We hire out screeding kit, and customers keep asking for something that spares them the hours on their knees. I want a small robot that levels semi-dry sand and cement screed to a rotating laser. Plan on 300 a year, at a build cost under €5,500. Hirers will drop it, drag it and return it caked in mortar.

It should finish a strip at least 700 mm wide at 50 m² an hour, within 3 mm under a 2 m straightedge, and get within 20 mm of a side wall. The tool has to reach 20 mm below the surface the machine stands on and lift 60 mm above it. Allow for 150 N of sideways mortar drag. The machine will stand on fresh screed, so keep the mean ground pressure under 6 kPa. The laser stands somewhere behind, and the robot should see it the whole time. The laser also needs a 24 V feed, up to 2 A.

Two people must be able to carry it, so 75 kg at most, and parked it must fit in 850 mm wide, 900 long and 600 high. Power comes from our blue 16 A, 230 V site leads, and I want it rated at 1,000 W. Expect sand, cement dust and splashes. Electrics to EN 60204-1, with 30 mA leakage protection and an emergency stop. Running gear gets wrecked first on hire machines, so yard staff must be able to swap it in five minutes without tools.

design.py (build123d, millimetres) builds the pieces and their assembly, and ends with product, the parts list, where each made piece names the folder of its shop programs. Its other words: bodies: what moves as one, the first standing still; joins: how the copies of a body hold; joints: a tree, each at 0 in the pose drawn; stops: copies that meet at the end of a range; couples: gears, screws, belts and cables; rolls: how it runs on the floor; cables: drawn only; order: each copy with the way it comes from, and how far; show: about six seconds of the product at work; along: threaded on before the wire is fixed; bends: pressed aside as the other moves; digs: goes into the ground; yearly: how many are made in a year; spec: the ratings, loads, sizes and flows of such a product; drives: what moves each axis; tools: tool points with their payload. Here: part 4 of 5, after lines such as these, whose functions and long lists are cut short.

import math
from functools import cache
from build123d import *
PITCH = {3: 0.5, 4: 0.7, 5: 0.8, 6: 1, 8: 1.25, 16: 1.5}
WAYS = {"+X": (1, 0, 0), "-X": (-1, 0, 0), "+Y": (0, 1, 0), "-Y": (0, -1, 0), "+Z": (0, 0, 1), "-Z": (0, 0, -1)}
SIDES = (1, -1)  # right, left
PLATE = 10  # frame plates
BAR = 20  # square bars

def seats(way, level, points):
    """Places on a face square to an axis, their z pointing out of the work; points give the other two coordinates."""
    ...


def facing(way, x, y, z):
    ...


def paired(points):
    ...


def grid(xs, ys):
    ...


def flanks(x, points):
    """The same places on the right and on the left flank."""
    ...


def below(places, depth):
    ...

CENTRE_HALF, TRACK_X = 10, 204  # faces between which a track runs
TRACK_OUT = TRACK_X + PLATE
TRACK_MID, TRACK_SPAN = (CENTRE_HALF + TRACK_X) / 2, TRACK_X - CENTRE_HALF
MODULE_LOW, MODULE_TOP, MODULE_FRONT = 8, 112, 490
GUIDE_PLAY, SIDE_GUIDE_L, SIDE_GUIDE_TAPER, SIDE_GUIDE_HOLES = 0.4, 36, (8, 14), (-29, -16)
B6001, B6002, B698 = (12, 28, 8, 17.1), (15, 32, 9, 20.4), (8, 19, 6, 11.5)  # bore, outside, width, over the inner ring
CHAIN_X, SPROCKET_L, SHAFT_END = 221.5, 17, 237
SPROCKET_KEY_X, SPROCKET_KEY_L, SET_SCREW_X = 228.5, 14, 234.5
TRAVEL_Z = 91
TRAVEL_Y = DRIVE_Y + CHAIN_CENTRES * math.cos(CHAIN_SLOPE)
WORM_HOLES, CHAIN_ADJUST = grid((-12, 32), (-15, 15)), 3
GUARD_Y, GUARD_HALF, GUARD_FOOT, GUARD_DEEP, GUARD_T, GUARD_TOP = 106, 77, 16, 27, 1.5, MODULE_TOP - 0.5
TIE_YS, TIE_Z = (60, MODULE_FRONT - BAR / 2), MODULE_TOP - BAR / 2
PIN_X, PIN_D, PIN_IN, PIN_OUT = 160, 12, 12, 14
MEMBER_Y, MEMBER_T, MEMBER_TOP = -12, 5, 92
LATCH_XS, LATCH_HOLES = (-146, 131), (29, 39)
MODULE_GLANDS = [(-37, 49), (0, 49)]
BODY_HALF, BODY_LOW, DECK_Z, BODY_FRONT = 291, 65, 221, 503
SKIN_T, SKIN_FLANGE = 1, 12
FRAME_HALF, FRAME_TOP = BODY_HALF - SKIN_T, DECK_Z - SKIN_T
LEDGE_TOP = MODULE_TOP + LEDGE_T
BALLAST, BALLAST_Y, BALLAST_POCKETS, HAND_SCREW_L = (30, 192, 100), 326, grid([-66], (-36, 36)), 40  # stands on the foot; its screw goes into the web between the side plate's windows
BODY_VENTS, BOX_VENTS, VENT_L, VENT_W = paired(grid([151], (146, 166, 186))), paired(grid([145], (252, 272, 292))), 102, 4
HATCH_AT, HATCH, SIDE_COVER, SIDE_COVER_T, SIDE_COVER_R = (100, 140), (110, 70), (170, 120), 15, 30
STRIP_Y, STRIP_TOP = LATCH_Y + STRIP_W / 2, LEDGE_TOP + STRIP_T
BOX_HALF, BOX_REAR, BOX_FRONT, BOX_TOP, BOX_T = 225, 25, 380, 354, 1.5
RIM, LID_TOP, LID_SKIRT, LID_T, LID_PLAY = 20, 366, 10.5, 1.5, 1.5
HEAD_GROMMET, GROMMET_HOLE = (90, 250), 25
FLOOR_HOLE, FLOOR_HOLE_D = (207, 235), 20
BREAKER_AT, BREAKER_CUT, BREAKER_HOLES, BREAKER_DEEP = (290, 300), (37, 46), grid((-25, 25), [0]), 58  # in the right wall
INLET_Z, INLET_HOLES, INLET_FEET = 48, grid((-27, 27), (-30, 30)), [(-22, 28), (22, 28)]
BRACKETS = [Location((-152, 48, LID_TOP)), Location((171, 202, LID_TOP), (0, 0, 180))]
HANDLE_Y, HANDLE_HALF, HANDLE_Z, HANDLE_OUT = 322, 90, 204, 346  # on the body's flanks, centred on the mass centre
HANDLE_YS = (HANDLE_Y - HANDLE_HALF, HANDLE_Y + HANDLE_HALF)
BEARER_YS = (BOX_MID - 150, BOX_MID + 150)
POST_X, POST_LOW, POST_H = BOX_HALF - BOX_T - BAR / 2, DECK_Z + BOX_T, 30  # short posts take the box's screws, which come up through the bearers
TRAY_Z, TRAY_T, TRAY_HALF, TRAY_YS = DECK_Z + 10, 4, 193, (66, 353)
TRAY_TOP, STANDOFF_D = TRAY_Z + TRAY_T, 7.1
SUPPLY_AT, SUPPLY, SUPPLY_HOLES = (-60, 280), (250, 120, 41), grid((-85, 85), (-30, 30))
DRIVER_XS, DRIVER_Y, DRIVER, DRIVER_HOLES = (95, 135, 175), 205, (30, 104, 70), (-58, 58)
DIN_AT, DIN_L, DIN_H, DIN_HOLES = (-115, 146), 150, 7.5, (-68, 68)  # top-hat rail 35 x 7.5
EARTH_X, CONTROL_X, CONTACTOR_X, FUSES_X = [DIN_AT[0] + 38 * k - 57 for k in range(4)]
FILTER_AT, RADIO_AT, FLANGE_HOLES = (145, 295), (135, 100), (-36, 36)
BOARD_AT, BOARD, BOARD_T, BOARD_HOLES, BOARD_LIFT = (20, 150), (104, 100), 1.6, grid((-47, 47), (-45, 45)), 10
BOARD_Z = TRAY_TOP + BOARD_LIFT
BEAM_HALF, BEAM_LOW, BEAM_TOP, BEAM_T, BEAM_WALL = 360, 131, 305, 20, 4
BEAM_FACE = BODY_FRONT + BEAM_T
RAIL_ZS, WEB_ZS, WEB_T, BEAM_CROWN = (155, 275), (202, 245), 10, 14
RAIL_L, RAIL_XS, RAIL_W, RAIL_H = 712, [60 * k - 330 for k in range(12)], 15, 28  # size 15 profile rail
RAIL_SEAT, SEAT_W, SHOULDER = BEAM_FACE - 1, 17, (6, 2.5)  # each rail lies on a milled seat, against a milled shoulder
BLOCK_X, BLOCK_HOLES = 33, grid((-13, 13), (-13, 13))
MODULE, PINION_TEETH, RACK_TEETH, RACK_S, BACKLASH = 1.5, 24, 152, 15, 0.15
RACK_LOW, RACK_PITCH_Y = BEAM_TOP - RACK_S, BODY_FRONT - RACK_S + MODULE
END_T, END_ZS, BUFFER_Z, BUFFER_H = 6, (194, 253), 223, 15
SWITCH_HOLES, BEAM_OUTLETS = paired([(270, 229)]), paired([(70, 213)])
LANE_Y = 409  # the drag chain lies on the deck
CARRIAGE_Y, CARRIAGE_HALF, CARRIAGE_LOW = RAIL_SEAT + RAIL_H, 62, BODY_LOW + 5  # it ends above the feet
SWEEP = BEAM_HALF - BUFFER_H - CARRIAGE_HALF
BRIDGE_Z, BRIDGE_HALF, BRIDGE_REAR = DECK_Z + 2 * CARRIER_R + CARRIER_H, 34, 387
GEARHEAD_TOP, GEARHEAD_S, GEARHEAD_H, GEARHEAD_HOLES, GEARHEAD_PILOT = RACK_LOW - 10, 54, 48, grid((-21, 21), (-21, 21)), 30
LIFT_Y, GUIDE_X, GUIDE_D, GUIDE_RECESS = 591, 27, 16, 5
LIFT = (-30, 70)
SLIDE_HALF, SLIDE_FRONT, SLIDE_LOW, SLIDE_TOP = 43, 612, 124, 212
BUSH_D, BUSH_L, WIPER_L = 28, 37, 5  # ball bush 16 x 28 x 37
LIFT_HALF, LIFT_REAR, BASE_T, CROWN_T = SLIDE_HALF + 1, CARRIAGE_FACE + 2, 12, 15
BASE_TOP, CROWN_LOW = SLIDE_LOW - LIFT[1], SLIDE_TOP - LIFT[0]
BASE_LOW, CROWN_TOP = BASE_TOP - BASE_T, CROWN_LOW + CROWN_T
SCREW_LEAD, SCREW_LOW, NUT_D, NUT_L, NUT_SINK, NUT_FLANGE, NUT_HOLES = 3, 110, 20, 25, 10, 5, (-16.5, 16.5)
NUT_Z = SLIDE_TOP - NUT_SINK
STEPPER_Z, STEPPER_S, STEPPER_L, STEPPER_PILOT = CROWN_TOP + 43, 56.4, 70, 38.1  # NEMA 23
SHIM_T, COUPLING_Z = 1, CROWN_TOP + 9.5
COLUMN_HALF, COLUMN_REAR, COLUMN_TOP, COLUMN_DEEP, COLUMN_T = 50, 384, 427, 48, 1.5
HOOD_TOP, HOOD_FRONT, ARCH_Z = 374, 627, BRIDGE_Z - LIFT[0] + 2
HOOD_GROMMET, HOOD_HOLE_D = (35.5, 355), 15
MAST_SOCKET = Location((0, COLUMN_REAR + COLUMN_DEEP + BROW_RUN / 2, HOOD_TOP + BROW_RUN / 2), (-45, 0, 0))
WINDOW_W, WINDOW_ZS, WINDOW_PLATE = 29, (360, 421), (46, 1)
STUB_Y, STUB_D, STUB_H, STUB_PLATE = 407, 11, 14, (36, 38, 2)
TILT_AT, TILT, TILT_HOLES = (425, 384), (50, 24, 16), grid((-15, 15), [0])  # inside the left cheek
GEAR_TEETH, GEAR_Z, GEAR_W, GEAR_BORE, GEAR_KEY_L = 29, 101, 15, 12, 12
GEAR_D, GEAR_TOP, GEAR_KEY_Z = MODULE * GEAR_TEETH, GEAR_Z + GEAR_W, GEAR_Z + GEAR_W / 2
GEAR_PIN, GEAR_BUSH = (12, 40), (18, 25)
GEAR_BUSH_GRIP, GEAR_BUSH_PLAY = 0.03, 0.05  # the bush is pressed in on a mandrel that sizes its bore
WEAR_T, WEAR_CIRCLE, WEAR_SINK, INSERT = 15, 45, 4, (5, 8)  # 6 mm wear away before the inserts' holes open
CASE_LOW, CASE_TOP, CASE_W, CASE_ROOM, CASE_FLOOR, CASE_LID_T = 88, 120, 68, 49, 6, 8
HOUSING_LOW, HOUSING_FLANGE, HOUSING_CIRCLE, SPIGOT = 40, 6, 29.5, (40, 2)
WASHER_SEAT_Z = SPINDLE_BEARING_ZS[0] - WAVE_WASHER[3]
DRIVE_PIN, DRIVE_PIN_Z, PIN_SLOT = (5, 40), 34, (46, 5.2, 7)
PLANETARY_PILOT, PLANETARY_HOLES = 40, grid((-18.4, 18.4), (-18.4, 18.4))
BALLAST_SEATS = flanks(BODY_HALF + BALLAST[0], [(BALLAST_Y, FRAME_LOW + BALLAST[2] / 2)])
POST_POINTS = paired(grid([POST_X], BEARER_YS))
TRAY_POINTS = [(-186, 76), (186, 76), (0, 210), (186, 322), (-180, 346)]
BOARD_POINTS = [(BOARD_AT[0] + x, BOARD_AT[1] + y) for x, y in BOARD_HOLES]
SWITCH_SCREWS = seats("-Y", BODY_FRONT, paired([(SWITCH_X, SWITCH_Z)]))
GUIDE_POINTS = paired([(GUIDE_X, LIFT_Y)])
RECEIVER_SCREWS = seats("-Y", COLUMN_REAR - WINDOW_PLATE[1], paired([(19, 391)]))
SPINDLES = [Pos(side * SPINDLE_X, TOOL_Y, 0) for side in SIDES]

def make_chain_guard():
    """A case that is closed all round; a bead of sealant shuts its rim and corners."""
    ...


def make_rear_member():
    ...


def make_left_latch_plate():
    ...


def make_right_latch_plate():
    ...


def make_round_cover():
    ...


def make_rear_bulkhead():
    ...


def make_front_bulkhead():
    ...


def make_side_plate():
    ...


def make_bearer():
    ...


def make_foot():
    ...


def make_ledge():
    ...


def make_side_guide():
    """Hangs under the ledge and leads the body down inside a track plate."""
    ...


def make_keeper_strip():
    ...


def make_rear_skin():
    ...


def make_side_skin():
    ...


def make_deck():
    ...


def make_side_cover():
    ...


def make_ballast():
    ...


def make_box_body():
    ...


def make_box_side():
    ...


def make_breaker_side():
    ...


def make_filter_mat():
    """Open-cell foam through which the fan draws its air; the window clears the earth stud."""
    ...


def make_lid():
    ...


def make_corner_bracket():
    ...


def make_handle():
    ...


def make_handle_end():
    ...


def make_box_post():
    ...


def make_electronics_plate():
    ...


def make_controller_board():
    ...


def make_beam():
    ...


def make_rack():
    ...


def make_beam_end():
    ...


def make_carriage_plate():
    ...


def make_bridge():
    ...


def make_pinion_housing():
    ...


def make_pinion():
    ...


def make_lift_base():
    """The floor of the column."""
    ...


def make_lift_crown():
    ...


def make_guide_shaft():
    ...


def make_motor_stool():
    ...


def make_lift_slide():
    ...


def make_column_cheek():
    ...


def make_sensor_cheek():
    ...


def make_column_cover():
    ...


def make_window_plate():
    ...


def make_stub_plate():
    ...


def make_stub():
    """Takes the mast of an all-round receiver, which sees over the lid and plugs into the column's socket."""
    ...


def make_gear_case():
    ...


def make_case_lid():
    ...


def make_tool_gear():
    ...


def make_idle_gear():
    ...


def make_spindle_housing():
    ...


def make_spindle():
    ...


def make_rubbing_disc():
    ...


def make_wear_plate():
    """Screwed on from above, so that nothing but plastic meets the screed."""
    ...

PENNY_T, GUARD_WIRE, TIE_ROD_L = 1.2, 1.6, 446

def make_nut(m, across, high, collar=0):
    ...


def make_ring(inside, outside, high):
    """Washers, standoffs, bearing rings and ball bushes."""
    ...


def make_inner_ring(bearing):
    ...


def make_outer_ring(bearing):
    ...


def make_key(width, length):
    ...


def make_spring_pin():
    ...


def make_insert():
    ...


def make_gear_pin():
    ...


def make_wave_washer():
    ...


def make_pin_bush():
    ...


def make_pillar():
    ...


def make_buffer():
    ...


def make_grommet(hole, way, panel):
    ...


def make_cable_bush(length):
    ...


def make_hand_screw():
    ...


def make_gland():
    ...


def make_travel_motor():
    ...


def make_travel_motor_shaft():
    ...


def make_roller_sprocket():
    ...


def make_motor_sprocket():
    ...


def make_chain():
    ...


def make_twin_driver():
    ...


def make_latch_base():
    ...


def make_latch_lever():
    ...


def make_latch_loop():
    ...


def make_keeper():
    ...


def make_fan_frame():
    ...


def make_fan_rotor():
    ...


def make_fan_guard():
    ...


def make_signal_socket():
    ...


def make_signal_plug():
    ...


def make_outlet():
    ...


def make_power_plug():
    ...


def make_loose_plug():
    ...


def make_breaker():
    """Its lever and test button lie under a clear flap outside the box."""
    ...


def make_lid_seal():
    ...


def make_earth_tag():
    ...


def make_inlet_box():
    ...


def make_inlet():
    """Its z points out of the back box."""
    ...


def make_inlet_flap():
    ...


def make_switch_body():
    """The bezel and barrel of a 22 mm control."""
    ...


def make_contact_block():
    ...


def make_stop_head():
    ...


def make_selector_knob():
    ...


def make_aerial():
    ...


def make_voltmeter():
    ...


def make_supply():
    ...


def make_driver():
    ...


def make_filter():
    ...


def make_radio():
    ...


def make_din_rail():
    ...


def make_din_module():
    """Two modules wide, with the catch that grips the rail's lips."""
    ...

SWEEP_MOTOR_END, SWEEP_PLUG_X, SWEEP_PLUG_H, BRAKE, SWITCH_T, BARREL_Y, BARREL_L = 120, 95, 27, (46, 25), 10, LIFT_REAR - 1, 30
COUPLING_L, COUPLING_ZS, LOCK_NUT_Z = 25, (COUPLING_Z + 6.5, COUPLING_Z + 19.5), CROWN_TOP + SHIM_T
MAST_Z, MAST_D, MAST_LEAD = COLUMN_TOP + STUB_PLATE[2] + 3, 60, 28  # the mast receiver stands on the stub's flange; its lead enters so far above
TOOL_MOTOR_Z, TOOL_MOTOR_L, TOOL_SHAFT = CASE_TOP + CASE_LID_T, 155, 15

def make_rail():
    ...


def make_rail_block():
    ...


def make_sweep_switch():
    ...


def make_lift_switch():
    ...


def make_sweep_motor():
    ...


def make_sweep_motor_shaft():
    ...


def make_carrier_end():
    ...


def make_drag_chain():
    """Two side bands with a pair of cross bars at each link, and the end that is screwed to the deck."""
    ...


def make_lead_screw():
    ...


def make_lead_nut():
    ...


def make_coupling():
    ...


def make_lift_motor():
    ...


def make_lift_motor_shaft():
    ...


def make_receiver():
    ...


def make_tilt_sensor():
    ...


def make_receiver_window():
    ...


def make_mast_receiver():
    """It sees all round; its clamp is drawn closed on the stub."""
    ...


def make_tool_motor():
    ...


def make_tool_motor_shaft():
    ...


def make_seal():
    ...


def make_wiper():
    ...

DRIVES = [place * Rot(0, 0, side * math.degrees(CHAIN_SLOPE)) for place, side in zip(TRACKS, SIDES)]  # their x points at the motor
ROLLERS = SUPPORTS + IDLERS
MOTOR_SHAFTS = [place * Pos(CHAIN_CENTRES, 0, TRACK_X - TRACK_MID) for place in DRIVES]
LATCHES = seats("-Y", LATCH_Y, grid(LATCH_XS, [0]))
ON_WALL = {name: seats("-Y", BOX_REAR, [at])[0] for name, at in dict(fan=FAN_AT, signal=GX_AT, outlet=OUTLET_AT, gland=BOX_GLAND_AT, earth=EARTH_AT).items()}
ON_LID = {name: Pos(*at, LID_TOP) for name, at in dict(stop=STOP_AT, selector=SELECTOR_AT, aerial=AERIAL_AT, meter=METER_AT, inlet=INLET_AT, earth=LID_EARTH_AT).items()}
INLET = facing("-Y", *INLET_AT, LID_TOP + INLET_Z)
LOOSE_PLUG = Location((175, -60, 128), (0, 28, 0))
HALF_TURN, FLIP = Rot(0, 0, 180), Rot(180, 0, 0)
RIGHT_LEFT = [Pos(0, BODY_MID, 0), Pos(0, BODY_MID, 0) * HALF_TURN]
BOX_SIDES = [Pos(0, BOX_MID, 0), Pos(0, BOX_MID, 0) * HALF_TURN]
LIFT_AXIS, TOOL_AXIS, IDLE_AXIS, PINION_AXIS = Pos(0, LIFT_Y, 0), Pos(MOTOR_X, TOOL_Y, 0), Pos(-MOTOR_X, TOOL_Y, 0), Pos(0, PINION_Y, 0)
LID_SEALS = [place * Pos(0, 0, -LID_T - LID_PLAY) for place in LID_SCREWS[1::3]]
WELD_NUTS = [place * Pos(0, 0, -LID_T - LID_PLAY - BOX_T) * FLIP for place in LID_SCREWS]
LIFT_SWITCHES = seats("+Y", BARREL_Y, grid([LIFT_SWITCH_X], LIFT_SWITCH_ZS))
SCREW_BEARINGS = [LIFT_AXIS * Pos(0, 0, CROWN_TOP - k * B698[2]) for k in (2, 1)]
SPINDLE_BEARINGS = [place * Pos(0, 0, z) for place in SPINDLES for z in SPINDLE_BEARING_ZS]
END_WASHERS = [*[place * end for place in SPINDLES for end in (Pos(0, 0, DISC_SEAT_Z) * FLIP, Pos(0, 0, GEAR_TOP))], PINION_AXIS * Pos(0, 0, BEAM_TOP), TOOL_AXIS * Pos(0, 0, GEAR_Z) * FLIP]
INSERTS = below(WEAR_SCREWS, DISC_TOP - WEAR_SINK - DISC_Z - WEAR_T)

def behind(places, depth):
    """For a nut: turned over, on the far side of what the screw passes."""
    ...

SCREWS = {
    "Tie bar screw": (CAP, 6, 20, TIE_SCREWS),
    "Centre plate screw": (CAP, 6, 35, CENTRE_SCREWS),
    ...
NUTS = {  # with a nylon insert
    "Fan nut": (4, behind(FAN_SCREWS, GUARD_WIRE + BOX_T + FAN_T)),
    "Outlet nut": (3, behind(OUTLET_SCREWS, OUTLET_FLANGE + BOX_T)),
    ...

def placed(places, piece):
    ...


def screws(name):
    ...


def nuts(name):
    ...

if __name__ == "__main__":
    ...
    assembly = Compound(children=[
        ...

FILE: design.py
        *placed(flanks(TRACK_X, [(TRAVEL_Y, TRAVEL_Z)]), make_travel_motor()),  # Travel motor
        *placed(MOTOR_SHAFTS, make_travel_motor_shaft()),  # Travel motor shaft
        *placed(below(MOTOR_SHAFTS, TRACK_X - CHAIN_X), make_motor_sprocket()),  # Motor sprocket
        *placed(below(DRIVES, TRACK_MID - CHAIN_X), make_roller_sprocket()),  # Roller sprocket
        *placed([place * Pos(B6001[0] / 2 - 2.5, 0, SPROCKET_KEY_X - TRACK_MID) for place in DRIVES], make_key(4, SPROCKET_KEY_L)),  # Sprocket key
        *placed(below(DRIVES, TRACK_MID - CHAIN_X), make_chain()),  # Chain
        *placed([Pos(TRACK_OUT, GUARD_Y, 0), Pos(-TRACK_OUT, GUARD_Y, 0) * HALF_TURN], make_chain_guard()),  # Chain guard
        Pos(0, TIE_YS[0] + BAR / 2, TIE_Z) * make_twin_driver(),  # Twin driver-1
        Location() * make_rear_member(),  # Rear member-1
        Location() * make_left_latch_plate(),  # Left latch plate-1
        Location() * make_right_latch_plate(),  # Right latch plate-1
        Location() * make_round_cover(),  # Round cover-1
        *placed([*seats("-Y", MEMBER_Y, MODULE_GLANDS), ON_WALL["gland"]], make_gland()),  # Cable gland
        *placed(LATCHES, make_latch_base()),  # Latch base
        *placed(LATCHES, make_latch_lever()),  # Latch lever
        *placed(LATCHES, make_latch_loop()),  # Latch loop

        Location() * make_rear_bulkhead(),  # Rear bulkhead-1
        Location() * make_front_bulkhead(),  # Front bulkhead-1
        *placed(seats("-Y", BODY_FRONT - PLATE, paired([(PIN_X, TIE_Z)])), make_pin_bush()),  # Pin bush
        *placed([Location(), Pos(PLATE - 2 * FRAME_HALF, 0, 0)], make_side_plate()),  # Side plate
        *placed([Pos(0, y, FRAME_TOP - BAR / 2) for y in BEARER_YS], make_bearer()),  # Bearer
        *placed(below(RIGHT_LEFT, -BODY_LOW), make_foot()),  # Foot
        Location() * make_ledge(),  # Ledge-1
        *placed([Location((side * (TRACK_X - GUIDE_PLAY), SKIN_T + PLATE / 2, MODULE_TOP), (0, 0, turn)) for side, turn in zip(SIDES, (0, 180))], make_side_guide()),  # Side guide
        *placed([Location((x, STRIP_Y, LEDGE_TOP), (0, 0, turn)) for x, turn in zip(LATCH_XS, (0, 180))], make_keeper_strip()),  # Keeper strip
        *placed([Pos(x, STRIP_Y, STRIP_TOP) for x in LATCH_XS], make_keeper()),  # Keeper
        Location() * make_rear_skin(),  # Rear skin-1
        *placed([Location(), Pos(SKIN_T - 2 * BODY_HALF, 0, 0)], make_side_skin()),  # Side skin
        Location() * make_deck(),  # Deck-1
        *placed(flanks(BODY_HALF, [HATCH_AT]), make_side_cover()),  # Side cover
        *placed(below(BALLAST_SEATS, BALLAST[0]), make_ballast()),  # Ballast
        *placed(BALLAST_SEATS, make_hand_screw()),  # Hand screw

        Location() * make_box_body(),  # Box body-1
        BOX_SIDES[0] * make_breaker_side(),  # Breaker side-1
        BOX_SIDES[1] * make_box_side(),  # Box side-1
        facing("+X", BOX_HALF, *BREAKER_AT) * make_breaker(),  # Breaker-1
        *placed(seats("+Y", BOX_REAR + BOX_T, BOX_VENTS[1::3]), make_filter_mat()),  # Filter mat
        *placed([Pos(0, HANDLE_Y, 0), Pos(0, HANDLE_Y, 0) * HALF_TURN], make_handle()),  # Handle
        *placed(flanks(BODY_HALF, grid(HANDLE_YS, [HANDLE_Z])), make_handle_end()),  # Handle end

        *placed(seats("+Z", POST_LOW, POST_POINTS), make_box_post()),  # Box post
        *placed(seats("+Z", DECK_Z, TRAY_POINTS), make_ring(4, STANDOFF_D, TRAY_Z - DECK_Z)),  # Standoff
        ON_WALL["fan"] * Pos(0, 0, -BOX_T) * make_fan_frame(),  # Fan frame-1
        ON_WALL["fan"] * Pos(0, 0, -BOX_T) * make_fan_rotor(),  # Fan rotor-1
        ON_WALL["fan"] * make_fan_guard(),  # Fan guard-1
        ON_WALL["signal"] * make_signal_socket(),  # Signal socket-1
        *placed(behind([ON_WALL["signal"]], BOX_T), make_nut(16, 19, 3)),  # Signal socket nut
        ON_WALL["signal"] * make_signal_plug(),  # Signal plug-1
        ON_WALL["outlet"] * make_outlet(),  # Power outlet-1
        ON_WALL["outlet"] * make_power_plug(),  # Power plug-1
        LOOSE_PLUG * make_loose_plug(),  # Laser lead plug-1
        *placed(behind([ON_WALL["gland"]], BOX_T) + behind([ON_LID["aerial"]], LID_T), make_nut(16, 22, 5)),  # Lock nut
        ON_WALL["earth"] * Pos(0, 0, -BOX_T) * Rot(0, 180, 90) * make_earth_tag(),  # Earth tag-1
        ON_LID["earth"] * Pos(0, 0, -LID_T) * FLIP * make_earth_tag(),  # Earth tag-2
        facing("+Y", HEAD_GROMMET[0], BOX_FRONT, HEAD_GROMMET[1]) * make_grommet(GROMMET_HOLE, 19, BOX_T),  # Head grommet-1
        Pos(*FLOOR_HOLE, DECK_Z + BOX_T) * make_grommet(FLOOR_HOLE_D, 14, BOX_T),  # Floor grommet-1
        *placed(WELD_NUTS, make_nut(3, 7.5, 3)),  # Weld nut
        *placed(LID_SEALS, make_lid_seal()),  # Lid seal
        Location() * make_lid(),  # Lid-1
        *placed(BRACKETS, make_corner_bracket()),  # Corner bracket
        ON_LID["inlet"] * make_inlet_box(),  # Inlet box-1
        INLET * make_inlet(),  # Mains inlet-1
        INLET * make_inlet_flap(),  # Inlet flap-1
        ON_LID["stop"] * make_switch_body(),  # Stop button body-1
        ON_LID["stop"] * make_stop_head(),  # Stop button head-1
        ON_LID["selector"] * make_switch_body(),  # Selector body-1
        ON_LID["selector"] * make_selector_knob(),  # Selector knob-1
        *placed(behind([ON_LID["stop"], ON_LID["selector"]], LID_T), make_ring(22, 29, 6)),  # Switch ring
        ON_LID["stop"] * make_contact_block(),  # Stop button contacts-1
        ON_LID["selector"] * make_contact_block(),  # Selector contacts-1
        ON_LID["aerial"] * make_aerial(),  # Aerial-1
        ON_LID["meter"] * make_voltmeter(),  # Voltmeter-1

        Location() * make_electronics_plate(),  # Electronics plate-1
        Pos(*SUPPLY_AT, TRAY_TOP) * make_supply(),  # Power supply-1
        Pos(DRIVER_XS[0], DRIVER_Y, TRAY_TOP) * make_driver(),  # Sweep driver-1
        Pos(DRIVER_XS[1], DRIVER_Y, TRAY_TOP) * make_driver(),  # Tool driver-1
        Pos(DRIVER_XS[2], DRIVER_Y, TRAY_TOP) * make_driver(),  # Lift driver-1
        Pos(*FILTER_AT, TRAY_TOP) * make_filter(),  # Mains filter-1
        Pos(*RADIO_AT, TRAY_TOP) * make_radio(),  # Radio receiver-1
        Pos(*DIN_AT, TRAY_TOP) * make_din_rail(),  # DIN rail-1
        Pos(EARTH_X, DIN_AT[1], TRAY_TOP) * make_din_module(),  # Earth block-1
        Pos(CONTACTOR_X, DIN_AT[1], TRAY_TOP) * make_din_module(),  # Contactor-1
        Pos(FUSES_X, DIN_AT[1], TRAY_TOP) * make_din_module(),  # Fuse block-1
        Pos(CONTROL_X, DIN_AT[1], TRAY_TOP) * make_din_module(),  # Control supply-1
        *placed(seats("+Z", TRAY_TOP, BOARD_POINTS), make_pillar()),  # Board pillar
        Pos(*BOARD_AT, BOARD_Z) * make_controller_board(),  # Controller board-1

        Location() * make_beam(),  # Beam-1
        Location() * make_rack(),  # Rack-1
        *placed(seats("+Y", RAIL_SEAT, grid([0], RAIL_ZS)), make_rail()),  # Rail
        *placed([Pos(BEAM_HALF, 0, 0), Pos(-BEAM_HALF - END_T, 0, 0)], make_beam_end()),  # Beam end
        *placed([place * FLIP for place in flanks(BEAM_HALF, [(CARRIAGE_Y + PLATE / 2, BUFFER_Z)])], make_buffer()),  # Buffer
        *placed(flanks(BEAM_HALF + END_T, [(CARRIAGE_Y + PLATE / 2, BUFFER_Z)]), make_nut(4, 7, 3.2)),  # Buffer nut
        *placed(behind(SWITCH_SCREWS, BEAM_T), make_sweep_switch()),  # Sweep switch
        *placed(seats("+Y", BEAM_FACE, SWITCH_HOLES), make_cable_bush(BEAM_WALL)),  # Short cable bush
        *placed(seats("-Y", BODY_FRONT - PLATE, BEAM_OUTLETS), make_cable_bush(PLATE + BEAM_WALL)),  # Long cable bush
        Location() * make_drag_chain(),  # Drag chain-1
        Pos(0, LANE_Y, BRIDGE_Z) * FLIP * make_carrier_end(),  # Carrier end-1

        Location() * make_carriage_plate(),  # Carriage plate-1
        *placed(seats("+Y", RAIL_SEAT, paired(grid([BLOCK_X], RAIL_ZS))), make_rail_block()),  # Rail block
        Location() * make_bridge(),  # Bridge-1
        Location() * make_pinion_housing(),  # Pinion housing-1
        PINION_AXIS * Pos(0, 0, GEARHEAD_TOP) * make_sweep_motor(),  # Sweep motor-1
        PINION_AXIS * Pos(0, 0, GEARHEAD_TOP) * make_sweep_motor_shaft(),  # Sweep motor shaft-1
        PINION_AXIS * Pos(0, 0, RACK_LOW) * make_pinion(),  # Pinion-1
        Location() * make_lift_base(),  # Lift base-1
        Location() * make_lift_crown(),  # Lift crown-1
        *placed(seats("+Z", (BASE_TOP + CROWN_LOW) / 2, GUIDE_POINTS), make_guide_shaft()),  # Guide shaft
        *placed(LIFT_SWITCHES, make_lift_switch()),  # Lift switch
        *placed(behind(LIFT_SWITCHES, BARREL_Y - CARRIAGE_Y), make_nut(8, 13, 4)),  # Lift switch nut
        *placed(SCREW_BEARINGS, make_inner_ring(B698)),  # Screw bearing inner
        *placed(SCREW_BEARINGS, make_outer_ring(B698)),  # Screw bearing outer
        LIFT_AXIS * make_lead_screw(),  # Lead screw-1
        LIFT_AXIS * Pos(0, 0, CROWN_TOP) * make_ring(8.1, 11, SHIM_T),  # Bearing shim-1
        *placed([LIFT_AXIS * Pos(0, 0, LOCK_NUT_Z + 4 * k) for k in (0, 1)], make_nut(8, 13, 4)),  # Bearing nut
        LIFT_AXIS * Pos(0, 0, COUPLING_Z) * make_coupling(),  # Coupling-1
        LIFT_AXIS * Pos(0, 0, CROWN_TOP) * make_motor_stool(),  # Motor stool-1
        LIFT_AXIS * Pos(0, 0, STEPPER_Z) * make_lift_motor(),  # Lift motor-1
        LIFT_AXIS * Pos(0, 0, STEPPER_Z) * make_lift_motor_shaft(),  # Lift motor shaft-1

        Location() * make_lift_slide(),  # Lift slide-1
        *placed([Pos(*at, z) for at in GUIDE_POINTS for z in (SLIDE_LOW + WIPER_L + 1, SLIDE_TOP - 0.5 - BUSH_L)], make_ring(GUIDE_D + 0.06, BUSH_D, BUSH_L)),  # Ball bush
        *placed(seats("+Z", SLIDE_LOW + 0.5, GUIDE_POINTS), make_wiper()),  # Wiper
        LIFT_AXIS * Pos(0, 0, NUT_Z) * make_lead_nut(),  # Lead nut-1
        Location() * make_column_cheek(),  # Column cheek-1
        Location() * make_sensor_cheek(),  # Sensor cheek-1
        Location() * make_column_cover(),  # Column cover-1
        Location() * make_window_plate(),  # Window plate-1
        Pos(0, STUB_Y, COLUMN_TOP) * make_stub_plate(),  # Stub plate-1
        Pos(0, STUB_Y, COLUMN_TOP + STUB_PLATE[2]) * make_stub(),  # Stub-1
        Location() * make_receiver(),  # Laser receiver-1
        Location() * make_receiver_window(),  # Receiver window-1
        facing("+X", -LIFT_HALF, *TILT_AT) * make_tilt_sensor(),  # Tilt sensor-1
        MAST_SOCKET * make_signal_socket(),  # Mast socket-1
        behind([MAST_SOCKET], COLUMN_T)[0] * make_nut(16, 19, 3),  # Mast socket nut-1
        MAST_SOCKET * make_signal_plug(),  # Mast plug-1
        Pos(0, STUB_Y, MAST_Z) * make_mast_receiver(),  # Mast receiver-1
        facing("+Y", HOOD_GROMMET[0], HOOD_FRONT, HOOD_GROMMET[1]) * make_grommet(HOOD_HOLE_D, 10, COLUMN_T),  # Column grommet-1
        Location() * make_gear_case(),  # Gear case-1
        Location() * make_case_lid(),  # Case lid-1
        TOOL_AXIS * Pos(0, 0, TOOL_MOTOR_Z) * make_tool_motor(),  # Tool motor-1
        TOOL_AXIS * Pos(0, 0, TOOL_MOTOR_Z) * make_tool_motor_shaft(),  # Tool motor shaft-1
        TOOL_AXIS * Pos(0, 0, TOOL_MOTOR_Z + TOOL_MOTOR_L) * make_signal_plug(),  # Tool motor plug-1
        *placed(below([*SPINDLES, TOOL_AXIS], -GEAR_Z), make_tool_gear()),  # Tool gear
        IDLE_AXIS * Pos(0, 0, GEAR_Z) * make_idle_gear(),  # Idle gear-1
        IDLE_AXIS * Pos(0, 0, CASE_LOW + CASE_FLOOR + 0.5) * make_ring(GEAR_PIN[0] + GEAR_BUSH_PLAY, GEAR_BUSH[0] + GEAR_BUSH_GRIP, GEAR_BUSH[1]),  # Gear bush-1
        IDLE_AXIS * Pos(0, 0, CASE_LOW) * make_gear_pin(),  # Gear pin-1
        *placed(SPINDLES, make_spindle_housing()),  # Spindle housing
        *placed(SPINDLES, make_spindle()),  # Spindle
        *placed(SPINDLE_BEARINGS, make_inner_ring(B6002)),  # Spindle bearing inner
        *placed(SPINDLE_BEARINGS, make_outer_ring(B6002)),  # Spindle bearing outer
        *placed(below(SPINDLES, -WASHER_SEAT_Z), make_wave_washer()),  # Wave washer
        *placed(below(SPINDLES, -HOUSING_LOW - 0.5), make_seal()),  # Shaft seal
        *placed([place * Pos(3.5, 0, GEAR_KEY_Z) for place in SPINDLES], make_key(4, GEAR_KEY_L)),  # Spindle key
        *placed([place * facing("+X", 0, 0, DRIVE_PIN_Z) for place in SPINDLES], make_spring_pin()),  # Drive pin
        *placed(SPINDLES, make_rubbing_disc()),  # Rubbing disc
        *placed(SPINDLES, make_wear_plate()),  # Wear plate
        *placed(INSERTS, make_insert()),  # Wear plate insert
        *placed(END_WASHERS, make_ring(4.3, 16, PENNY_T)),  # Shaft end washer

        *screws("Tie bar screw"),  # Tie bar screw
        *screws("Centre plate screw"),  # Centre plate screw
        *screws("Travel motor screw"),  # Travel motor screw
        *screws("Chain guard screw"),  # Chain guard screw
        *screws("Jack screw"),  # Jack screw
        *screws("Roller sprocket screw"),  # Roller sprocket screw
        *screws("Motor sprocket screw"),  # Motor sprocket screw
        *screws("Twin driver screw"),  # Twin driver screw
        *screws("Rear member screw"),  # Rear member screw
        *screws("Left plate screw"),  # Left plate screw
        *screws("Right plate screw"),  # Right plate screw
        *screws("Round cover screw"),  # Round cover screw
        *screws("Latch screw"),  # Latch screw
        *screws("Corner screw"),  # Corner screw
        *screws("Rear skin screw"),  # Rear skin screw
        *screws("Deck screw"),  # Deck screw
        *screws("Side skin screw"),  # Side skin screw
        *screws("Front bulkhead screw"),  # Front bulkhead screw
        *screws("Bearer screw"),  # Bearer screw
        *screws("Side cover screw"),  # Side cover screw
        *screws("Foot screw"),  # Foot screw
        *screws("Ledge screw"),  # Ledge screw
        *screws("Side guide screw"),  # Side guide screw
        *screws("Strip screw"),  # Strip screw
        *screws("Keeper screw"),  # Keeper screw
        *screws("Box screw"),  # Box screw
        *screws("Lid screw"),  # Lid screw
        *screws("Fan screw"),  # Fan screw
        *screws("Outlet screw"),  # Outlet screw
        *screws("Breaker screw"),  # Breaker screw
        *screws("Earth screw"),  # Earth screw
        *screws("Handle screw"),  # Handle screw
        *screws("Bracket screw"),  # Bracket screw
        *screws("Inlet screw"),  # Inlet screw
        *screws("Inlet box screw"),  # Inlet box screw
        *screws("Electronics plate screw"),  # Electronics plate screw
        *screws("Supply screw"),  # Supply screw
        *screws("Unit screw"),  # Unit screw
        *screws("Board screw"),  # Board screw
        *screws("Beam screw"),  # Beam screw
        *screws("Beam corner screw"),  # Beam corner screw
        *screws("Rail screw"),  # Rail screw
        *screws("Rack screw"),  # Rack screw
        *screws("Beam end screw"),  # Beam end screw
        *screws("Sweep switch screw"),  # Sweep switch screw
        *screws("Fixed end screw"),  # Fixed end screw
        *screws("Moving end screw"),  # Moving end screw
        *screws("Block screw"),  # Block screw
        *screws("Lift plate screw"),  # Lift plate screw
        *screws("Bridge screw"),  # Bridge screw
        *screws("Pinion housing screw"),  # Pinion housing screw
        *screws("Sweep motor screw"),  # Sweep motor screw
        *screws("Guide screw"),  # Guide screw
        *screws("Lift motor screw"),  # Lift motor screw
        *screws("Coupling screw"),  # Coupling screw
        *screws("Lead nut screw"),  # Lead nut screw
        *screws("Cheek screw"),  # Cheek screw
        *screws("Tongue screw"),  # Tongue screw
        *screws("Column screw"),  # Column screw
        *screws("Receiver screw"),  # Receiver screw
        *screws("Stub screw"),  # Stub screw
        *screws("Tilt sensor screw"),  # Tilt sensor screw
        *screws("Case lid screw"),  # Case lid screw
        *screws("Tool motor screw"),  # Tool motor screw
        *screws("Spindle housing screw"),  # Spindle housing screw
        *screws("Shaft end screw"),  # Shaft end screw
        *screws("Wear plate screw"),  # Wear plate screw
        *nuts("Fan nut"),  # Fan nut
        *nuts("Outlet nut"),  # Outlet nut
        *nuts("Breaker nut"),  # Breaker nut
        *nuts("Earth nut"),  # Earth nut
        *nuts("Bracket nut"),  # Bracket nut
        *nuts("Fixed end nut"),  # Fixed end nut
    ])


# ---- What the product is made of
ALU, SHEET_ALU, STAINLESS, BAR_STAINLESS = "aluminium 6061-T6", "aluminium 5052-H32", "stainless steel 304", "stainless steel 303"
BLUE_MIRROR, DARK_MIRROR = "#0d3d6b chrome", "#0a141e chrome"
MADE = {
    (ALU, "aluminium"): ["Centre plate", "Right track plate", "Left track plate", "Roller tube", "Roller plug", "Drive hub", "Drive tube", "Tie bar", "Rear bulkhead", "Front bulkhead", "Side plate",
                         "Bearer", "Box post", "Foot", "Ledge", "Keeper strip", "Side cover", "Carriage plate", "Bridge", "Pinion housing", "Lift base", "Lift crown", "Motor stool", "Lift slide",
                         "Gear case", "Case lid", "Spindle housing", "Bearing shield", "Side guide"],
    (ALU, "black anodised aluminium"): ["Column cheek", "Sensor cheek", "Stub"],
    ("aluminium 6063-T6", "aluminium"): ["Beam"],
    (SHEET_ALU, "aluminium"): ["Corner bracket", "Electronics plate"],
    (SHEET_ALU, "black anodised aluminium"): ["Chain guard", "Stub plate"],
    ("structural steel S355", "black paint"): ["Beam end", "Ballast"],
    (STAINLESS, "stainless steel"): ["Rear member", "Left latch plate", "Right latch plate", "Round cover", "Box body", "Box side", "Breaker side"],
    (STAINLESS, "chrome"): ["Handle", "Handle end"],
    (STAINLESS, BLUE_MIRROR): ["Rear skin", "Side skin", "Deck", "Lid"],
    (STAINLESS, DARK_MIRROR): ["Column cover", "Window plate"],
    (BAR_STAINLESS, "stainless steel"): ["Support axle", "Idler axle", "Drive shaft", "Locating pin", "Spindle"],
    ("steel C45", "blackened steel"): ["Rack", "Pinion", "Tool gear", "Idle gear"],
    ("hardened shaft steel", "chrome"): ["Guide shaft"],  # hard-chromed as sold
    ("rubber NBR", "black rubber"): ["Drive sleeve"],
    ("foam", "black foam"): ["Filter mat"],
    ("acetal (POM)", "white plastic"): ["Rubbing disc", "Wear plate"],
    ("FR4", "green plastic"): ["Controller board"],
}


def bought(name, material, finish, grams, *threads, **words):
    return {"bought": name, "material": material, "finish": finish, "grams": grams, **({"threads": list(threads)} if threads else {}), **words}


def thread(male, d, start, end, pitch=None):
    return {"male": male, "d": d, "pitch": pitch or PITCH[d], "from": list(start), "to": list(end)}


def holes(places, d, depth):
    return [thread(False, d, place.position, (place * Pos(0, 0, -depth)).position) for place in places]


def axial(male, d, z0, z1, pitch=None):
    return thread(male, d, (0, 0, z0), (0, 0, z1), pitch)


TRAVEL_MOTOR = "brushless worm gear motor 24 V 40 W, 150:1, 20 rpm, 8 N m, Hall sensors"
SWEEP_MOTOR = "servo motor 24 V 150 W with encoder, 0.5 N m spring brake and right-angle gearbox 10:1, 300 rpm, 4.3 N m"
LIFT_MOTOR = "closed-loop stepper motor NEMA 23, 24 V 3 A, 1.2 N m, D shaft 8"
TOOL_MOTOR = "brushless motor 24 V 200 W with planetary gearbox 10:1, 300 rpm, 5.7 N m, Hall sensors"
LEAD_SCREW = "lead screw Tr12 x 3, 168 long, machined end, with bronze flange nut"
LATCH, FAN = "adjustable toggle latch with safety catch, stainless steel, 2200 N", "cooling fan 24 V 2 W, 80 x 80 x 25"
MAINS_INLET, RECEIVER = "industrial panel inlet 230 V 16 A with flap, IP44", "laser level receiver 24 V, 59 mm window, CAN"
STOP, SELECTOR = "emergency stop button 22 mm, 36 mm head, twist release, two NC contacts", "selector switch 22 mm, 2 positions, maintained, 10 A"
BOUGHT = {
    **{f"{name} bearing {ring}": {"bought": f"BEARING {size}"} for name, size in (("Roller", 6001), ("Drive", 6001), ("Screw", 698), ("Spindle", 6002)) for ring in ("inner", "outer")},
    **{name: {"bought": f"{kind} M{m}x{length}", "finish": "black steel" if name == "Keeper screw" else "stainless steel"} for name, (kind, m, length, _) in SCREWS.items()},
    **{name: {"bought": f"ISO10511 M{m}"} for name, (m, _) in NUTS.items()},
    "Buffer nut": {"bought": "ISO4032 M4"},
    "Weld nut": bought("hexagon weld nut M3, 7.5 across, 3 high, A2", "stainless steel 304", "stainless steel", 0.8, axial(False, 3, 0, 3)),
    "Tie rod": {"bought": f"ROD M6x{TIE_ROD_L}"},
    "Tie rod nut": {"bought": "ISO10511 M6"},
    "Standoff": {"bought": "STANDOFF M4x10"},
    "Hand screw": bought("star grip screw M8 x 40, 40 mm head", "PA6", "black plastic", 40, axial(True, 8, 0, -HAND_SCREW_L)),
    "Lift switch nut": {"bought": "ISO4035 M8x1"},
    "Bearing nut": {"bought": "ISO4035 M8x1"},  # one locks the other
    "Bearing shim": bought("shim ring 8 x 11 x 1", "spring steel", "steel", 0.4),
    "Hub key": bought("round-ended key 5 x 5 x 16, DIN 6885", "steel C45", "steel", 3),
    "Sprocket key": bought("round-ended key 4 x 4 x 14, DIN 6885", "steel C45", "steel", 1.7),
    "Spindle key": bought("round-ended key 4 x 4 x 12, DIN 6885", "steel C45", "steel", 1.4),
    "Drive pin": bought("slotted spring pin ISO 8752 5 x 40, stainless steel", "stainless spring steel 301", "stainless steel", 4),
    "Shaft end washer": bought("penny washer M4, 16 x 1.2", "stainless steel", "stainless steel", 1.8),
    "Travel belt": bought("endless PVC conveyor belt, 186 x 965 x 2, with two K8 V-guides", "rubber", "#1f5a38 rubber", 510),  # PVC on a fabric carcass, listed as rubber
    "Travel motor": bought(TRAVEL_MOTOR, "aluminium", "grey paint", 850, *holes(seats("+Z", 0, WORM_HOLES), 4, 8)),
    "Travel motor shaft": bought(TRAVEL_MOTOR, "steel", "steel", 31),
    "Motor sprocket": bought("sprocket 04C-2, 12 teeth, D bore 10", "steel C45", "steel", 29, *holes([facing("+X", 8.5, 0, SET_SCREW_X - CHAIN_X)], 4, 4.5)),
    "Roller sprocket": bought("sprocket 04C-2, 16 teeth, bore 12, keyway 4", "steel C45", "steel", 61, *holes([facing("+X", 12.5, 0, SET_SCREW_X - CHAIN_X)], 4, 4.7)),
    "Chain": bought("roller chain 04C-2, duplex, 44 pitches, 7 kN", "steel", "grey steel", 76),
    "Twin driver": bought("two-channel brushless motor driver 24 V, 2 x 3 A, CAN, potted, IP67", "aluminium", "black anodised aluminium", 280),
    "Cable gland": bought("nylon cable gland M16 x 1.5 for a 7 mm cable", "PA6", "black plastic", 7, axial(True, 16, 0, -8)),
    "Lock nut": bought("lock nut M16 x 1.5, nylon", "PA6", "black plastic", 1.3, axial(False, 16, 0, 5)),
    "Latch base": bought(LATCH, "stainless steel", "stainless steel", 46),
    "Latch lever": bought(LATCH, "stainless steel", "stainless steel", 18),
    "Latch loop": bought(LATCH, "stainless steel", "stainless steel", 20),
    "Keeper": bought("catch plate with hook for a toggle latch, stainless steel", "stainless steel", "stainless steel", 12),
    "Pin bush": bought("flanged sintered bush 12 x 18 x 8, flange 24 x 3", "sintered bronze", "bronze", 11),
    "Fan frame": bought(FAN, "PBT-GF30", "black plastic", 44),
    "Fan rotor": bought(FAN, "PBT-GF30", "black plastic", 30),
    "Fan guard": bought("wire finger guard for an 80 mm fan", "steel", "chrome", 18),
    "Signal socket": bought("round panel socket GX16, 6 pins, 5 A", "zinc", "chrome", 9, axial(True, 16, 0, -10, 1), axial(True, 16, 1.5, 8, 1)),
    "Signal socket nut": bought("panel nut M16 x 1", "brass", "chrome", 3, axial(False, 16, 0, 3, 1)),
    "Signal plug": bought("round cable plug GX16, 6 pins, long sleeve", "zinc", "chrome", 22, axial(False, 16, 2, 8, 1)),
    "Power outlet": bought("keyed DC panel coupler 60 V 25 A, socket contacts, two poles and earth, cut-out 27.5 x 20", "PA6", "black plastic", 12),
    "Power plug": bought("keyed angled DC plug 60 V 25 A, shrouded pins, two poles and earth", "PVC", "black plastic", 36),
    "Laser lead plug": bought("moulded DC connector 24 V 5 A, two round sockets", "PVC", "black plastic", 24),
    "Earth tag": bought("ring terminal M4, 2.5 mm2", "copper", "steel", 1),
    "Head grommet": bought("rubber grommet for a 25 mm hole, 25 x 19, 1.5 mm panel", "rubber", "black rubber", 2),
    "Floor grommet": bought("rubber grommet for a 20 mm hole, 20 x 14, 1.5 mm panel", "rubber", "black rubber", 1.6),
    "Column grommet": bought("rubber grommet for a 15 mm hole, 15 x 10, 1.5 mm panel", "rubber", "black rubber", 1),
    "Lid seal": bought("self-adhesive EPDM foam tape 6 x 2", "foam", "black foam", 0.7),
    "Inlet box": bought("surface box for a 16 A industrial inlet, with brass inserts", "PA6", "light grey plastic", 95,
                        *holes(seats("-Z", 0, INLET_FEET) + seats("-Y", 0, [(x, INLET_Z + z) for x, z in INLET_HOLES]), 4, 9)),
    "Mains inlet": bought(MAINS_INLET, "PA6", "#1c3fae plastic", 70),
    "Inlet flap": bought(MAINS_INLET, "PA6", "#2a55cc plastic", 15),
    "Stop button body": bought(STOP, "zinc", "chrome", 24, axial(True, 22, 0, -13, 1.5)),
    "Stop button head": bought(STOP, "PA6", "red plastic", 12),
    "Selector body": bought(SELECTOR, "zinc", "chrome", 24, axial(True, 22, 0, -13, 1.5)),
    "Selector knob": bought(SELECTOR, "PA6", "black plastic", 6),
    "Switch ring": bought("fixing ring M22 x 1.5", "PA6", "grey plastic", 3, axial(False, 22, 0, 6, 1.5)),
    "Stop button contacts": bought(STOP, "PA6", "grey plastic", 28),
    "Selector contacts": bought(SELECTOR, "PA6", "grey plastic", 28),
    "Aerial": bought("dome aerial 2.4 GHz, M16 stud", "ABS", "white plastic", 25, axial(True, 16, 0, -10)),
    "Voltmeter": bought("panel voltmeter 48 x 29, 0 to 30 V, front IP65 with gasket", "ABS", "dark grey plastic", 18),
    "Power supply": bought("potted fanless power supply 230 V to 24 V 1000 W, 42 A, 250 x 120 x 41", "aluminium", "aluminium", 1750, *holes(seats("-Z", 0, SUPPLY_HOLES), 4, 5)),
    "Sweep driver": bought("servo driver 24 V, 10 A, 17 A peak from the supply, with brake resistor and brake output, CAN", "aluminium", "black anodised aluminium", 300),
    "Tool driver": bought("brushless motor driver 24 V, 10 A, 13 A peak from the supply, CAN", "aluminium", "black anodised aluminium", 300),
    "Lift driver": bought("closed-loop stepper driver 24 V, 3 A, CAN", "aluminium", "black anodised aluminium", 280),
    "Mains filter": bought("mains filter 250 V 10 A", "steel", "zinc steel", 130),
    "Radio receiver": bought("remote control receiver 2.4 GHz, 5 V, serial", "ABS", "black plastic", 60),
    "DIN rail": bought("top-hat rail 35 x 7.5, 150 long", "steel", "zinc steel", 52),
    "Breaker": bought("panel residual-current circuit breaker with overload trip, 2 poles, 230 V 10 A 30 mA, with gasket and IP65 flap", "PA6", "light grey plastic", 220),
    "Earth block": bought("earth terminal block for a top-hat rail, 8 ways, 4 mm2", "PA6", "green plastic", 90),
    "Contactor": bought("modular contactor 63 A, coil 24 V 4 W", "PA6", "light grey plastic", 230),
    "Fuse block": bought("fuse block with 0 V bar, five blade fuses 20, 15, 7.5, 5 and 3 A", "PA6", "dark grey plastic", 90),
    "Control supply": bought("rail power supply 230 V to 24 V 30 W, current-limited", "PA6", "dark grey plastic", 120),
    "Board pillar": bought("brass board pillar M3, 10 high, with stud", "brass", "brass", 2.3, axial(True, 3, 0, -6), axial(False, 3, BOARD_LIFT, BOARD_LIFT - 6)),
    "Rail": bought("profile rail 15, 712 long", "bearing steel", "ground steel", 1030),
    "Rail block": bought("profile rail carriage 15, standard, with wipers, 11.4 kN", "bearing steel", "ground steel", 180, *holes(seats("+Z", RAIL_H, BLOCK_HOLES), 4, 5)),
    "Buffer": bought("rubber buffer 15 x 15, stud M4 x 10", "rubber", "black rubber", 6, axial(True, 4, 0, -10)),
    "Sweep switch": bought("flat inductive proximity switch 24 V, NPN, 4 mm, IP67", "PBT-GF30", "yellow plastic", 14, axial(False, 4, 0, 8)),
    "Lift switch": bought("inductive proximity switch M8 x 1, 24 V, NPN, 2 mm on all metals, IP67", "brass", "chrome", 12, axial(True, 8, 0, -BARREL_L, 1)),
    "Short cable bush": bought("nylon cable bush 12 x 4", "PA6", "black plastic", 0.3),
    "Long cable bush": bought("nylon cable bush 12 x 14", "PA6", "black plastic", 0.7),
    "Carrier end": bought("end bracket with strain relief comb for a drag chain 11 x 41", "PA6", "black plastic", 6),
    "Drag chain": bought("drag chain 11 x 41, bend radius 38, 21 links of 20, with its fixed end", "PA6", "black plastic", 96, flexible=True),
    "Sweep motor": bought(SWEEP_MOTOR, "aluminium", "black paint", 1500),
    "Sweep motor shaft": bought(SWEEP_MOTOR, "steel", "steel", 47, axial(False, 4, BEAM_TOP - GEARHEAD_TOP - 0.5, BEAM_TOP - GEARHEAD_TOP - 11.5)),
    "Lead screw": bought(LEAD_SCREW, "steel", "steel", 115, axial(True, 8, CROWN_TOP, COUPLING_Z - 0.5, 1)),
    "Lead nut": bought(LEAD_SCREW, "bronze", "bronze", 65),
    "Coupling": bought("shaft coupling 20 x 25, bores 6 and 8", "aluminium", "aluminium", 18, *holes(seats("+Y", 10, [(0, z - COUPLING_Z) for z in COUPLING_ZS]), 4, 6)),
    "Lift motor": bought(LIFT_MOTOR, "steel", "black paint", 750),
    "Lift motor shaft": bought(LIFT_MOTOR, "steel", "steel", 16),
    "Ball bush": bought("linear ball bush 16 x 28 x 37, standard, 774 N", "bearing steel", "ground steel", 69),
    "Wiper": bought("shaft wiper ring 16 x 28 x 5, nbr", "rubber", "black rubber", 3),
    "Laser receiver": bought(RECEIVER, "ABS", "black plastic", 170, *holes(below(RECEIVER_SCREWS, WINDOW_PLATE[1] + COLUMN_T), 3, 7)),
    "Tilt sensor": bought("two-axis inclinometer with gyro 24 V, 0.05 degrees, CAN, IP67", "aluminium", "black anodised aluminium", 50, *holes(seats("-Z", 0, TILT_HOLES), 4, 8)),
    "Mast socket": bought("round panel socket M16, 4 pins, 24 V and CAN, IP67", "zinc", "chrome", 9, axial(True, 16, 0, -10, 1), axial(True, 16, 1.5, 8, 1)),
    "Mast plug": bought("round cable plug M16, 4 pins, IP67", "zinc", "chrome", 22, axial(False, 16, 2, 8, 1)),
    "Mast receiver": bought("all-round laser receiver 24 V, 50 mm window, CAN, with clamp for an 11 mm stub", "ABS", "black plastic", 300),
    "Mast socket nut": bought("panel nut M16 x 1", "brass", "chrome", 3, axial(False, 16, 0, 3, 1)),
    "Receiver window": bought(RECEIVER, "PC", "#2f7fe8 plastic", 4),
    "Tool motor": bought(TOOL_MOTOR, "steel", "black paint", 1900, *holes(seats("-Z", 0, PLANETARY_HOLES), 5, 10), axial(True, 16, TOOL_MOTOR_L + 1.5, TOOL_MOTOR_L + 8, 1)),
    "Tool motor shaft": bought(TOOL_MOTOR, "steel", "steel", 50, axial(False, 4, GEAR_Z + 0.5 - TOOL_MOTOR_Z, GEAR_Z + 11.5 - TOOL_MOTOR_Z)),
    "Tool motor plug": bought("round cable plug M16, three 16 A pins and five signal pins, IP67", "zinc", "chrome", 22, axial(False, 16, 2, 8, 1)),
    "Gear bush": bought("sintered bush 12 x 18 x 25", "sintered bronze", "bronze", 24),
    "Gear pin": bought("hardened and ground dowel pin ISO 8734 12 x 40", "bearing steel", "ground steel", 35),
    "Wave washer": bought("wave spring washer for bearing 6201, 31.6 x 26.4 x 0.4, 50 N", "spring steel", "bright steel", 0.74, flexible=True),
    "Wear plate insert": {"bought": f"INSERT M4x{INSERT[1]}"},
    "Shaft seal": bought("rotary shaft seal 15 x 30 x 7, type AS, nbr", "rubber", "black rubber", 5),
}


def copies(name, *numbers):
    return [f"{name}-{k}" for k in numbers or [1]]


def first(count, name):
    return copies(name, *range(1, count + 1))


def each(*names):
    """Every copy of these screws, and the one copy of other pieces."""
    return [copy for name in names for copy in first(len(SCREWS[name][3]) if name in SCREWS else 1, name)]


def pair(k):
    return 2 * k - 1, 2 * k


# ---- How it moves
HANDS = {1: "right", 2: "left"}
ROLLER_NAMES = [*[f"{hand} roller {k}" for hand in HANDS.values() for k in (1, 2, 3)], "right idler", "left idler"]
ROLLER_TRACKS = [1, 1, 1, 2, 2, 2, 1, 2]
BODIES = {
    "frame": [],
    **{f"{hand} drive roller": [*[f"{name}-{k}" for name in ("Drive shaft", "Drive tube", "Drive sleeve", "Roller sprocket", "Sprocket key", "Roller sprocket screw")],
                                *[copy for name in ("Drive hub", "Hub key", "Drive bearing inner") for copy in copies(name, *pair(k))]] for k, hand in HANDS.items()},
    **{f"{hand} travel motor": [f"{name}-{k}" for name in ("Travel motor shaft", "Motor sprocket", "Motor sprocket screw")] for k, hand in HANDS.items()},
    **{name: [f"Roller tube-{k}", *copies("Roller plug", *pair(k)), *copies("Roller bearing outer", *pair(k))] for k, name in enumerate(ROLLER_NAMES, 1)},
    "carriage": [*each("Carriage plate", "Bridge", "Pinion housing", "Sweep motor", "Lift slide", "Lead nut", "Lead nut screw", "Block screw", "Lift plate screw", "Bridge screw",
                       "Pinion housing screw", "Sweep motor screw", "Moving end screw"),
                 *first(4, "Rail block"), *first(4, "Ball bush"), *first(2, "Wiper"), *first(2, "Lift switch"), *first(2, "Lift switch nut"), "Carrier end-1"],
    "pinion": [*each("Sweep motor shaft", "Pinion"), "Shaft end washer-5", "Shaft end screw-5"],
    "lead screw": [*each("Lead screw", "Bearing shim", "Coupling", "Coupling screw", "Lift motor shaft"), *first(2, "Bearing nut"), *first(2, "Screw bearing inner")],
    "head": [*each("Lift base", "Lift crown", "Motor stool", "Lift motor", "Guide screw", "Lift motor screw", "Column cheek", "Sensor cheek", "Cheek screw", "Tongue screw", "Column cover",
                   "Column screw", "Window plate", "Stub plate", "Stub", "Stub screw", "Laser receiver", "Receiver window", "Receiver screw", "Tilt sensor", "Tilt sensor screw", "Mast socket",
                   "Mast socket nut", "Mast plug", "Mast receiver", "Column grommet", "Gear case", "Gear pin", "Case lid", "Case lid screw", "Tool motor", "Tool motor plug", "Tool motor screw", "Spindle housing screw"),
             *first(2, "Guide shaft"), *first(2, "Screw bearing outer"), *first(2, "Spindle housing"), *first(4, "Spindle bearing outer"), *first(2, "Wave washer"), *first(2, "Shaft seal")],
    "laser lead plug": each("Laser lead plug"),
    "tool motor": ["Tool motor shaft-1", "Tool gear-3", "Shaft end washer-6", "Shaft end screw-6"],
    "idle gear": each("Idle gear", "Gear bush"),
    **{f"{hand} disc": [*[f"{name}-{k}" for name in ("Spindle", "Spindle key", "Drive pin", "Tool gear", "Rubbing disc", "Wear plate")],
                        *[copy for name in ("Wear plate screw", "Wear plate insert") for copy in copies(name, *pair(k))],
                        *[copy for name in ("Spindle bearing inner", "Shaft end washer", "Shaft end screw") for copy in copies(name, *pair(k))]] for k, hand in HANDS.items()},
}


def hinge(name, on, moves, place, axis):
    return {"name": name, "type": "hinge", "on": on, "moves": moves, "at": list(place.position), "axis": WAYS[axis]}

JOINTS = [
    *[hinge(f"{hand} travel", "frame", f"{hand} drive roller", DRIVES[k - 1], "-X") for k, hand in HANDS.items()],
    *[hinge(f"{hand} travel motor", "frame", f"{hand} travel motor", MOTOR_SHAFTS[k - 1], "-X") for k, hand in HANDS.items()],
    *[hinge(name, "frame", name, place, "-X") for name, place in zip(ROLLER_NAMES, ROLLERS)],
    {"name": "sweep", "type": "slide", "on": "frame", "moves": "carriage", "at": [0, CARRIAGE_Y, sum(RAIL_ZS) / 2], "axis": WAYS["+X"], "range": [-SWEEP, SWEEP]},
    hinge("pinion", "carriage", "pinion", PINION_AXIS * Pos(0, 0, RACK_LOW), "+Z"),
    {"name": "lift", "type": "slide", "on": "carriage", "moves": "head", "at": [0, LIFT_Y, (SLIDE_LOW + SLIDE_TOP) / 2], "axis": WAYS["+Z"], "range": list(LIFT)},
    hinge("lead screw", "head", "lead screw", SCREW_BEARINGS[1], "+Z"),
    {**hinge("laser lead plug", "frame", "laser lead plug", LOOSE_PLUG * Pos(0, 0, 20), "+Y"), "slack": True},  # it hangs freely on its cable
    hinge("tool", "head", "tool motor", TOOL_AXIS * Pos(0, 0, TOOL_MOTOR_Z), "-Z"),
    hinge("idle gear", "head", "idle gear", IDLE_AXIS * Pos(0, 0, GEAR_KEY_Z), "-Z"),
    *[hinge(f"{hand} disc", "head", f"{hand} disc", SPINDLE_BEARINGS[2 * k - 1], "-Z") for k, hand in HANDS.items()],
]
COUPLES = [
    *[{"follows": f"{hand} travel motor", "drive": f"{hand} travel", "between": [f"Motor sprocket-{k}", f"Roller sprocket-{k}"], "belt": f"Chain-{k}"} for k, hand in HANDS.items()],
    *[{"follows": name, "drive": f"{HANDS[track]} travel", "between": [f"Roller tube-{k}", f"Drive sleeve-{track}"], "belt": f"Travel belt-{track}"}
      for k, (name, track) in enumerate(zip(ROLLER_NAMES, ROLLER_TRACKS), 1)],
    {"follows": "pinion", "drive": "sweep", "ratio": 360 / (math.pi * MODULE * PINION_TEETH), "between": ["Pinion-1", "Rack-1"]},
    {"follows": "lead screw", "drive": "lift", "ratio": 360 / SCREW_LEAD, "between": ["Lead screw-1", "Lead nut-1"], "unit": True},
    {"follows": "right disc", "drive": "tool", "ratio": -1, "between": ["Tool gear-1", "Tool gear-3"]},
    {"follows": "idle gear", "drive": "tool", "ratio": -1, "between": ["Idle gear-1", "Tool gear-3"]},
    {"follows": "left disc", "drive": "idle gear", "ratio": -1, "between": ["Tool gear-2", "Idle gear-1"]},
]
JOINS = [
    *[[f"Roller plug-{n}", f"Roller tube-{k}", "press"] for k in range(1, 9) for n in pair(k)],
    *[[f"Roller bearing outer-{n}", f"Roller plug-{n}", "press"] for n in range(1, 17)],
    # a drive hub is only a light fit on its shaft: its key turns it, and the shaft's collar and the tube place it
    *[[f"{name}-{n}", f"{on}-{k}", "press"] for name, on in (("Drive hub", "Drive tube"), ("Drive hub", "Drive shaft"), ("Drive bearing inner", "Drive shaft"), ("Spindle bearing inner", "Spindle")) for k in HANDS for n in pair(k)],
    *[[f"Drive sleeve-{k}", f"Drive tube-{k}", "glue"] for k in HANDS],
    *[[copy, "Front bulkhead-1", "press"] for copy in first(2, "Pin bush")],
    *[[copy, "Box body-1", "press"] for copy in first(5, "Standoff")],  # self-clinching: the sheet flows into a groove under a toothed head
    *[[copy, "Box body-1", "weld"] for copy in first(6, "Weld nut")],
    # retaining compound in metal, sealant round nylon
    *[[copy, on, "glue"] for name, count, on in (("Locating pin", 2, "Tie bar-2"), ("Ball bush", 4, "Lift slide-1"), ("Short cable bush", 2, "Beam-1"), ("Long cable bush", 2, "Front bulkhead-1"))
      for copy in first(count, name)],
    *[[f"Drive pin-{k}", f"Spindle-{k}", "press"] for k in HANDS],  # 5.5 when free, drawn closed
    *[[f"Spindle bearing outer-{2 * k}", f"Spindle housing-{k}", "glue"] for k in HANDS],
    *[[f"Shaft seal-{k}", f"Spindle housing-{k}", "press"] for k in HANDS],  # its case is 0.2 over size and its lip 1 under, drawn as fitted
    ["Gear bush-1", "Idle gear-1", "press"],
    ["Gear pin-1", "Gear case-1", "press"],
    *[[f"Wear plate insert-{n}", f"Wear plate-{k}", "press"] for k in HANDS for n in pair(k)],  # set hot
    *[[copy, "Lift slide-1", "press"] for copy in first(2, "Wiper")],  # drawn as fitted
    *[[copy, "Box body-1", "glue"] for copy in (*first(2, "Filter mat"), *first(2, "Lid seal"))],
    *[[copy, "Box body-1", "weld"] for copy in each("Breaker side", "Box side")],
    *[[f"Handle end-{n}", f"Handle-{k}", "weld"] for k in HANDS for n in pair(k)],
    *[[copy, "DIN rail-1", "snap"] for copy in each("Earth block", "Control supply", "Contactor", "Fuse block")],
    ["Voltmeter-1", "Lid-1", "snap"],
    ["Power plug-1", "Power outlet-1", "press"],  # only its contacts grip it, and a hand pulls it out
    ["Mast receiver-1", "Stub-1", "press"],  # by its clamp
]


# ---- Order of assembly
def put(what, way=None, travel=60):
    what = [what] if isinstance(what, str) else what
    return [{"put": what, **({"from": list(WAYS.get(way, way)), "travel": travel} if way else {})}]


def lead(what, *path):
    return [{"put": [what] if isinstance(what, str) else what, "path": [list(move) for move in path]}]


def wrap(what):
    """A chain is laid on open and closed by its link; a travel belt is worked over its rollers while the idler is jacked back"""
    return [{"put": [what], "in_place": "wound"}]


def outward(place):
    return tuple(round(v, 6) for v in Plane(place).z_dir)


def along(name, places, numbers=None, travel=30):
    """These copies, each from the way that its z points."""
    ways = {}
    for k in numbers or range(1, len(places) + 1):
        ways.setdefault(outward(places[k - 1]), []).append(f"{name}-{k}")
    return [step for way, what in ways.items() for step in put(what, way, travel)]
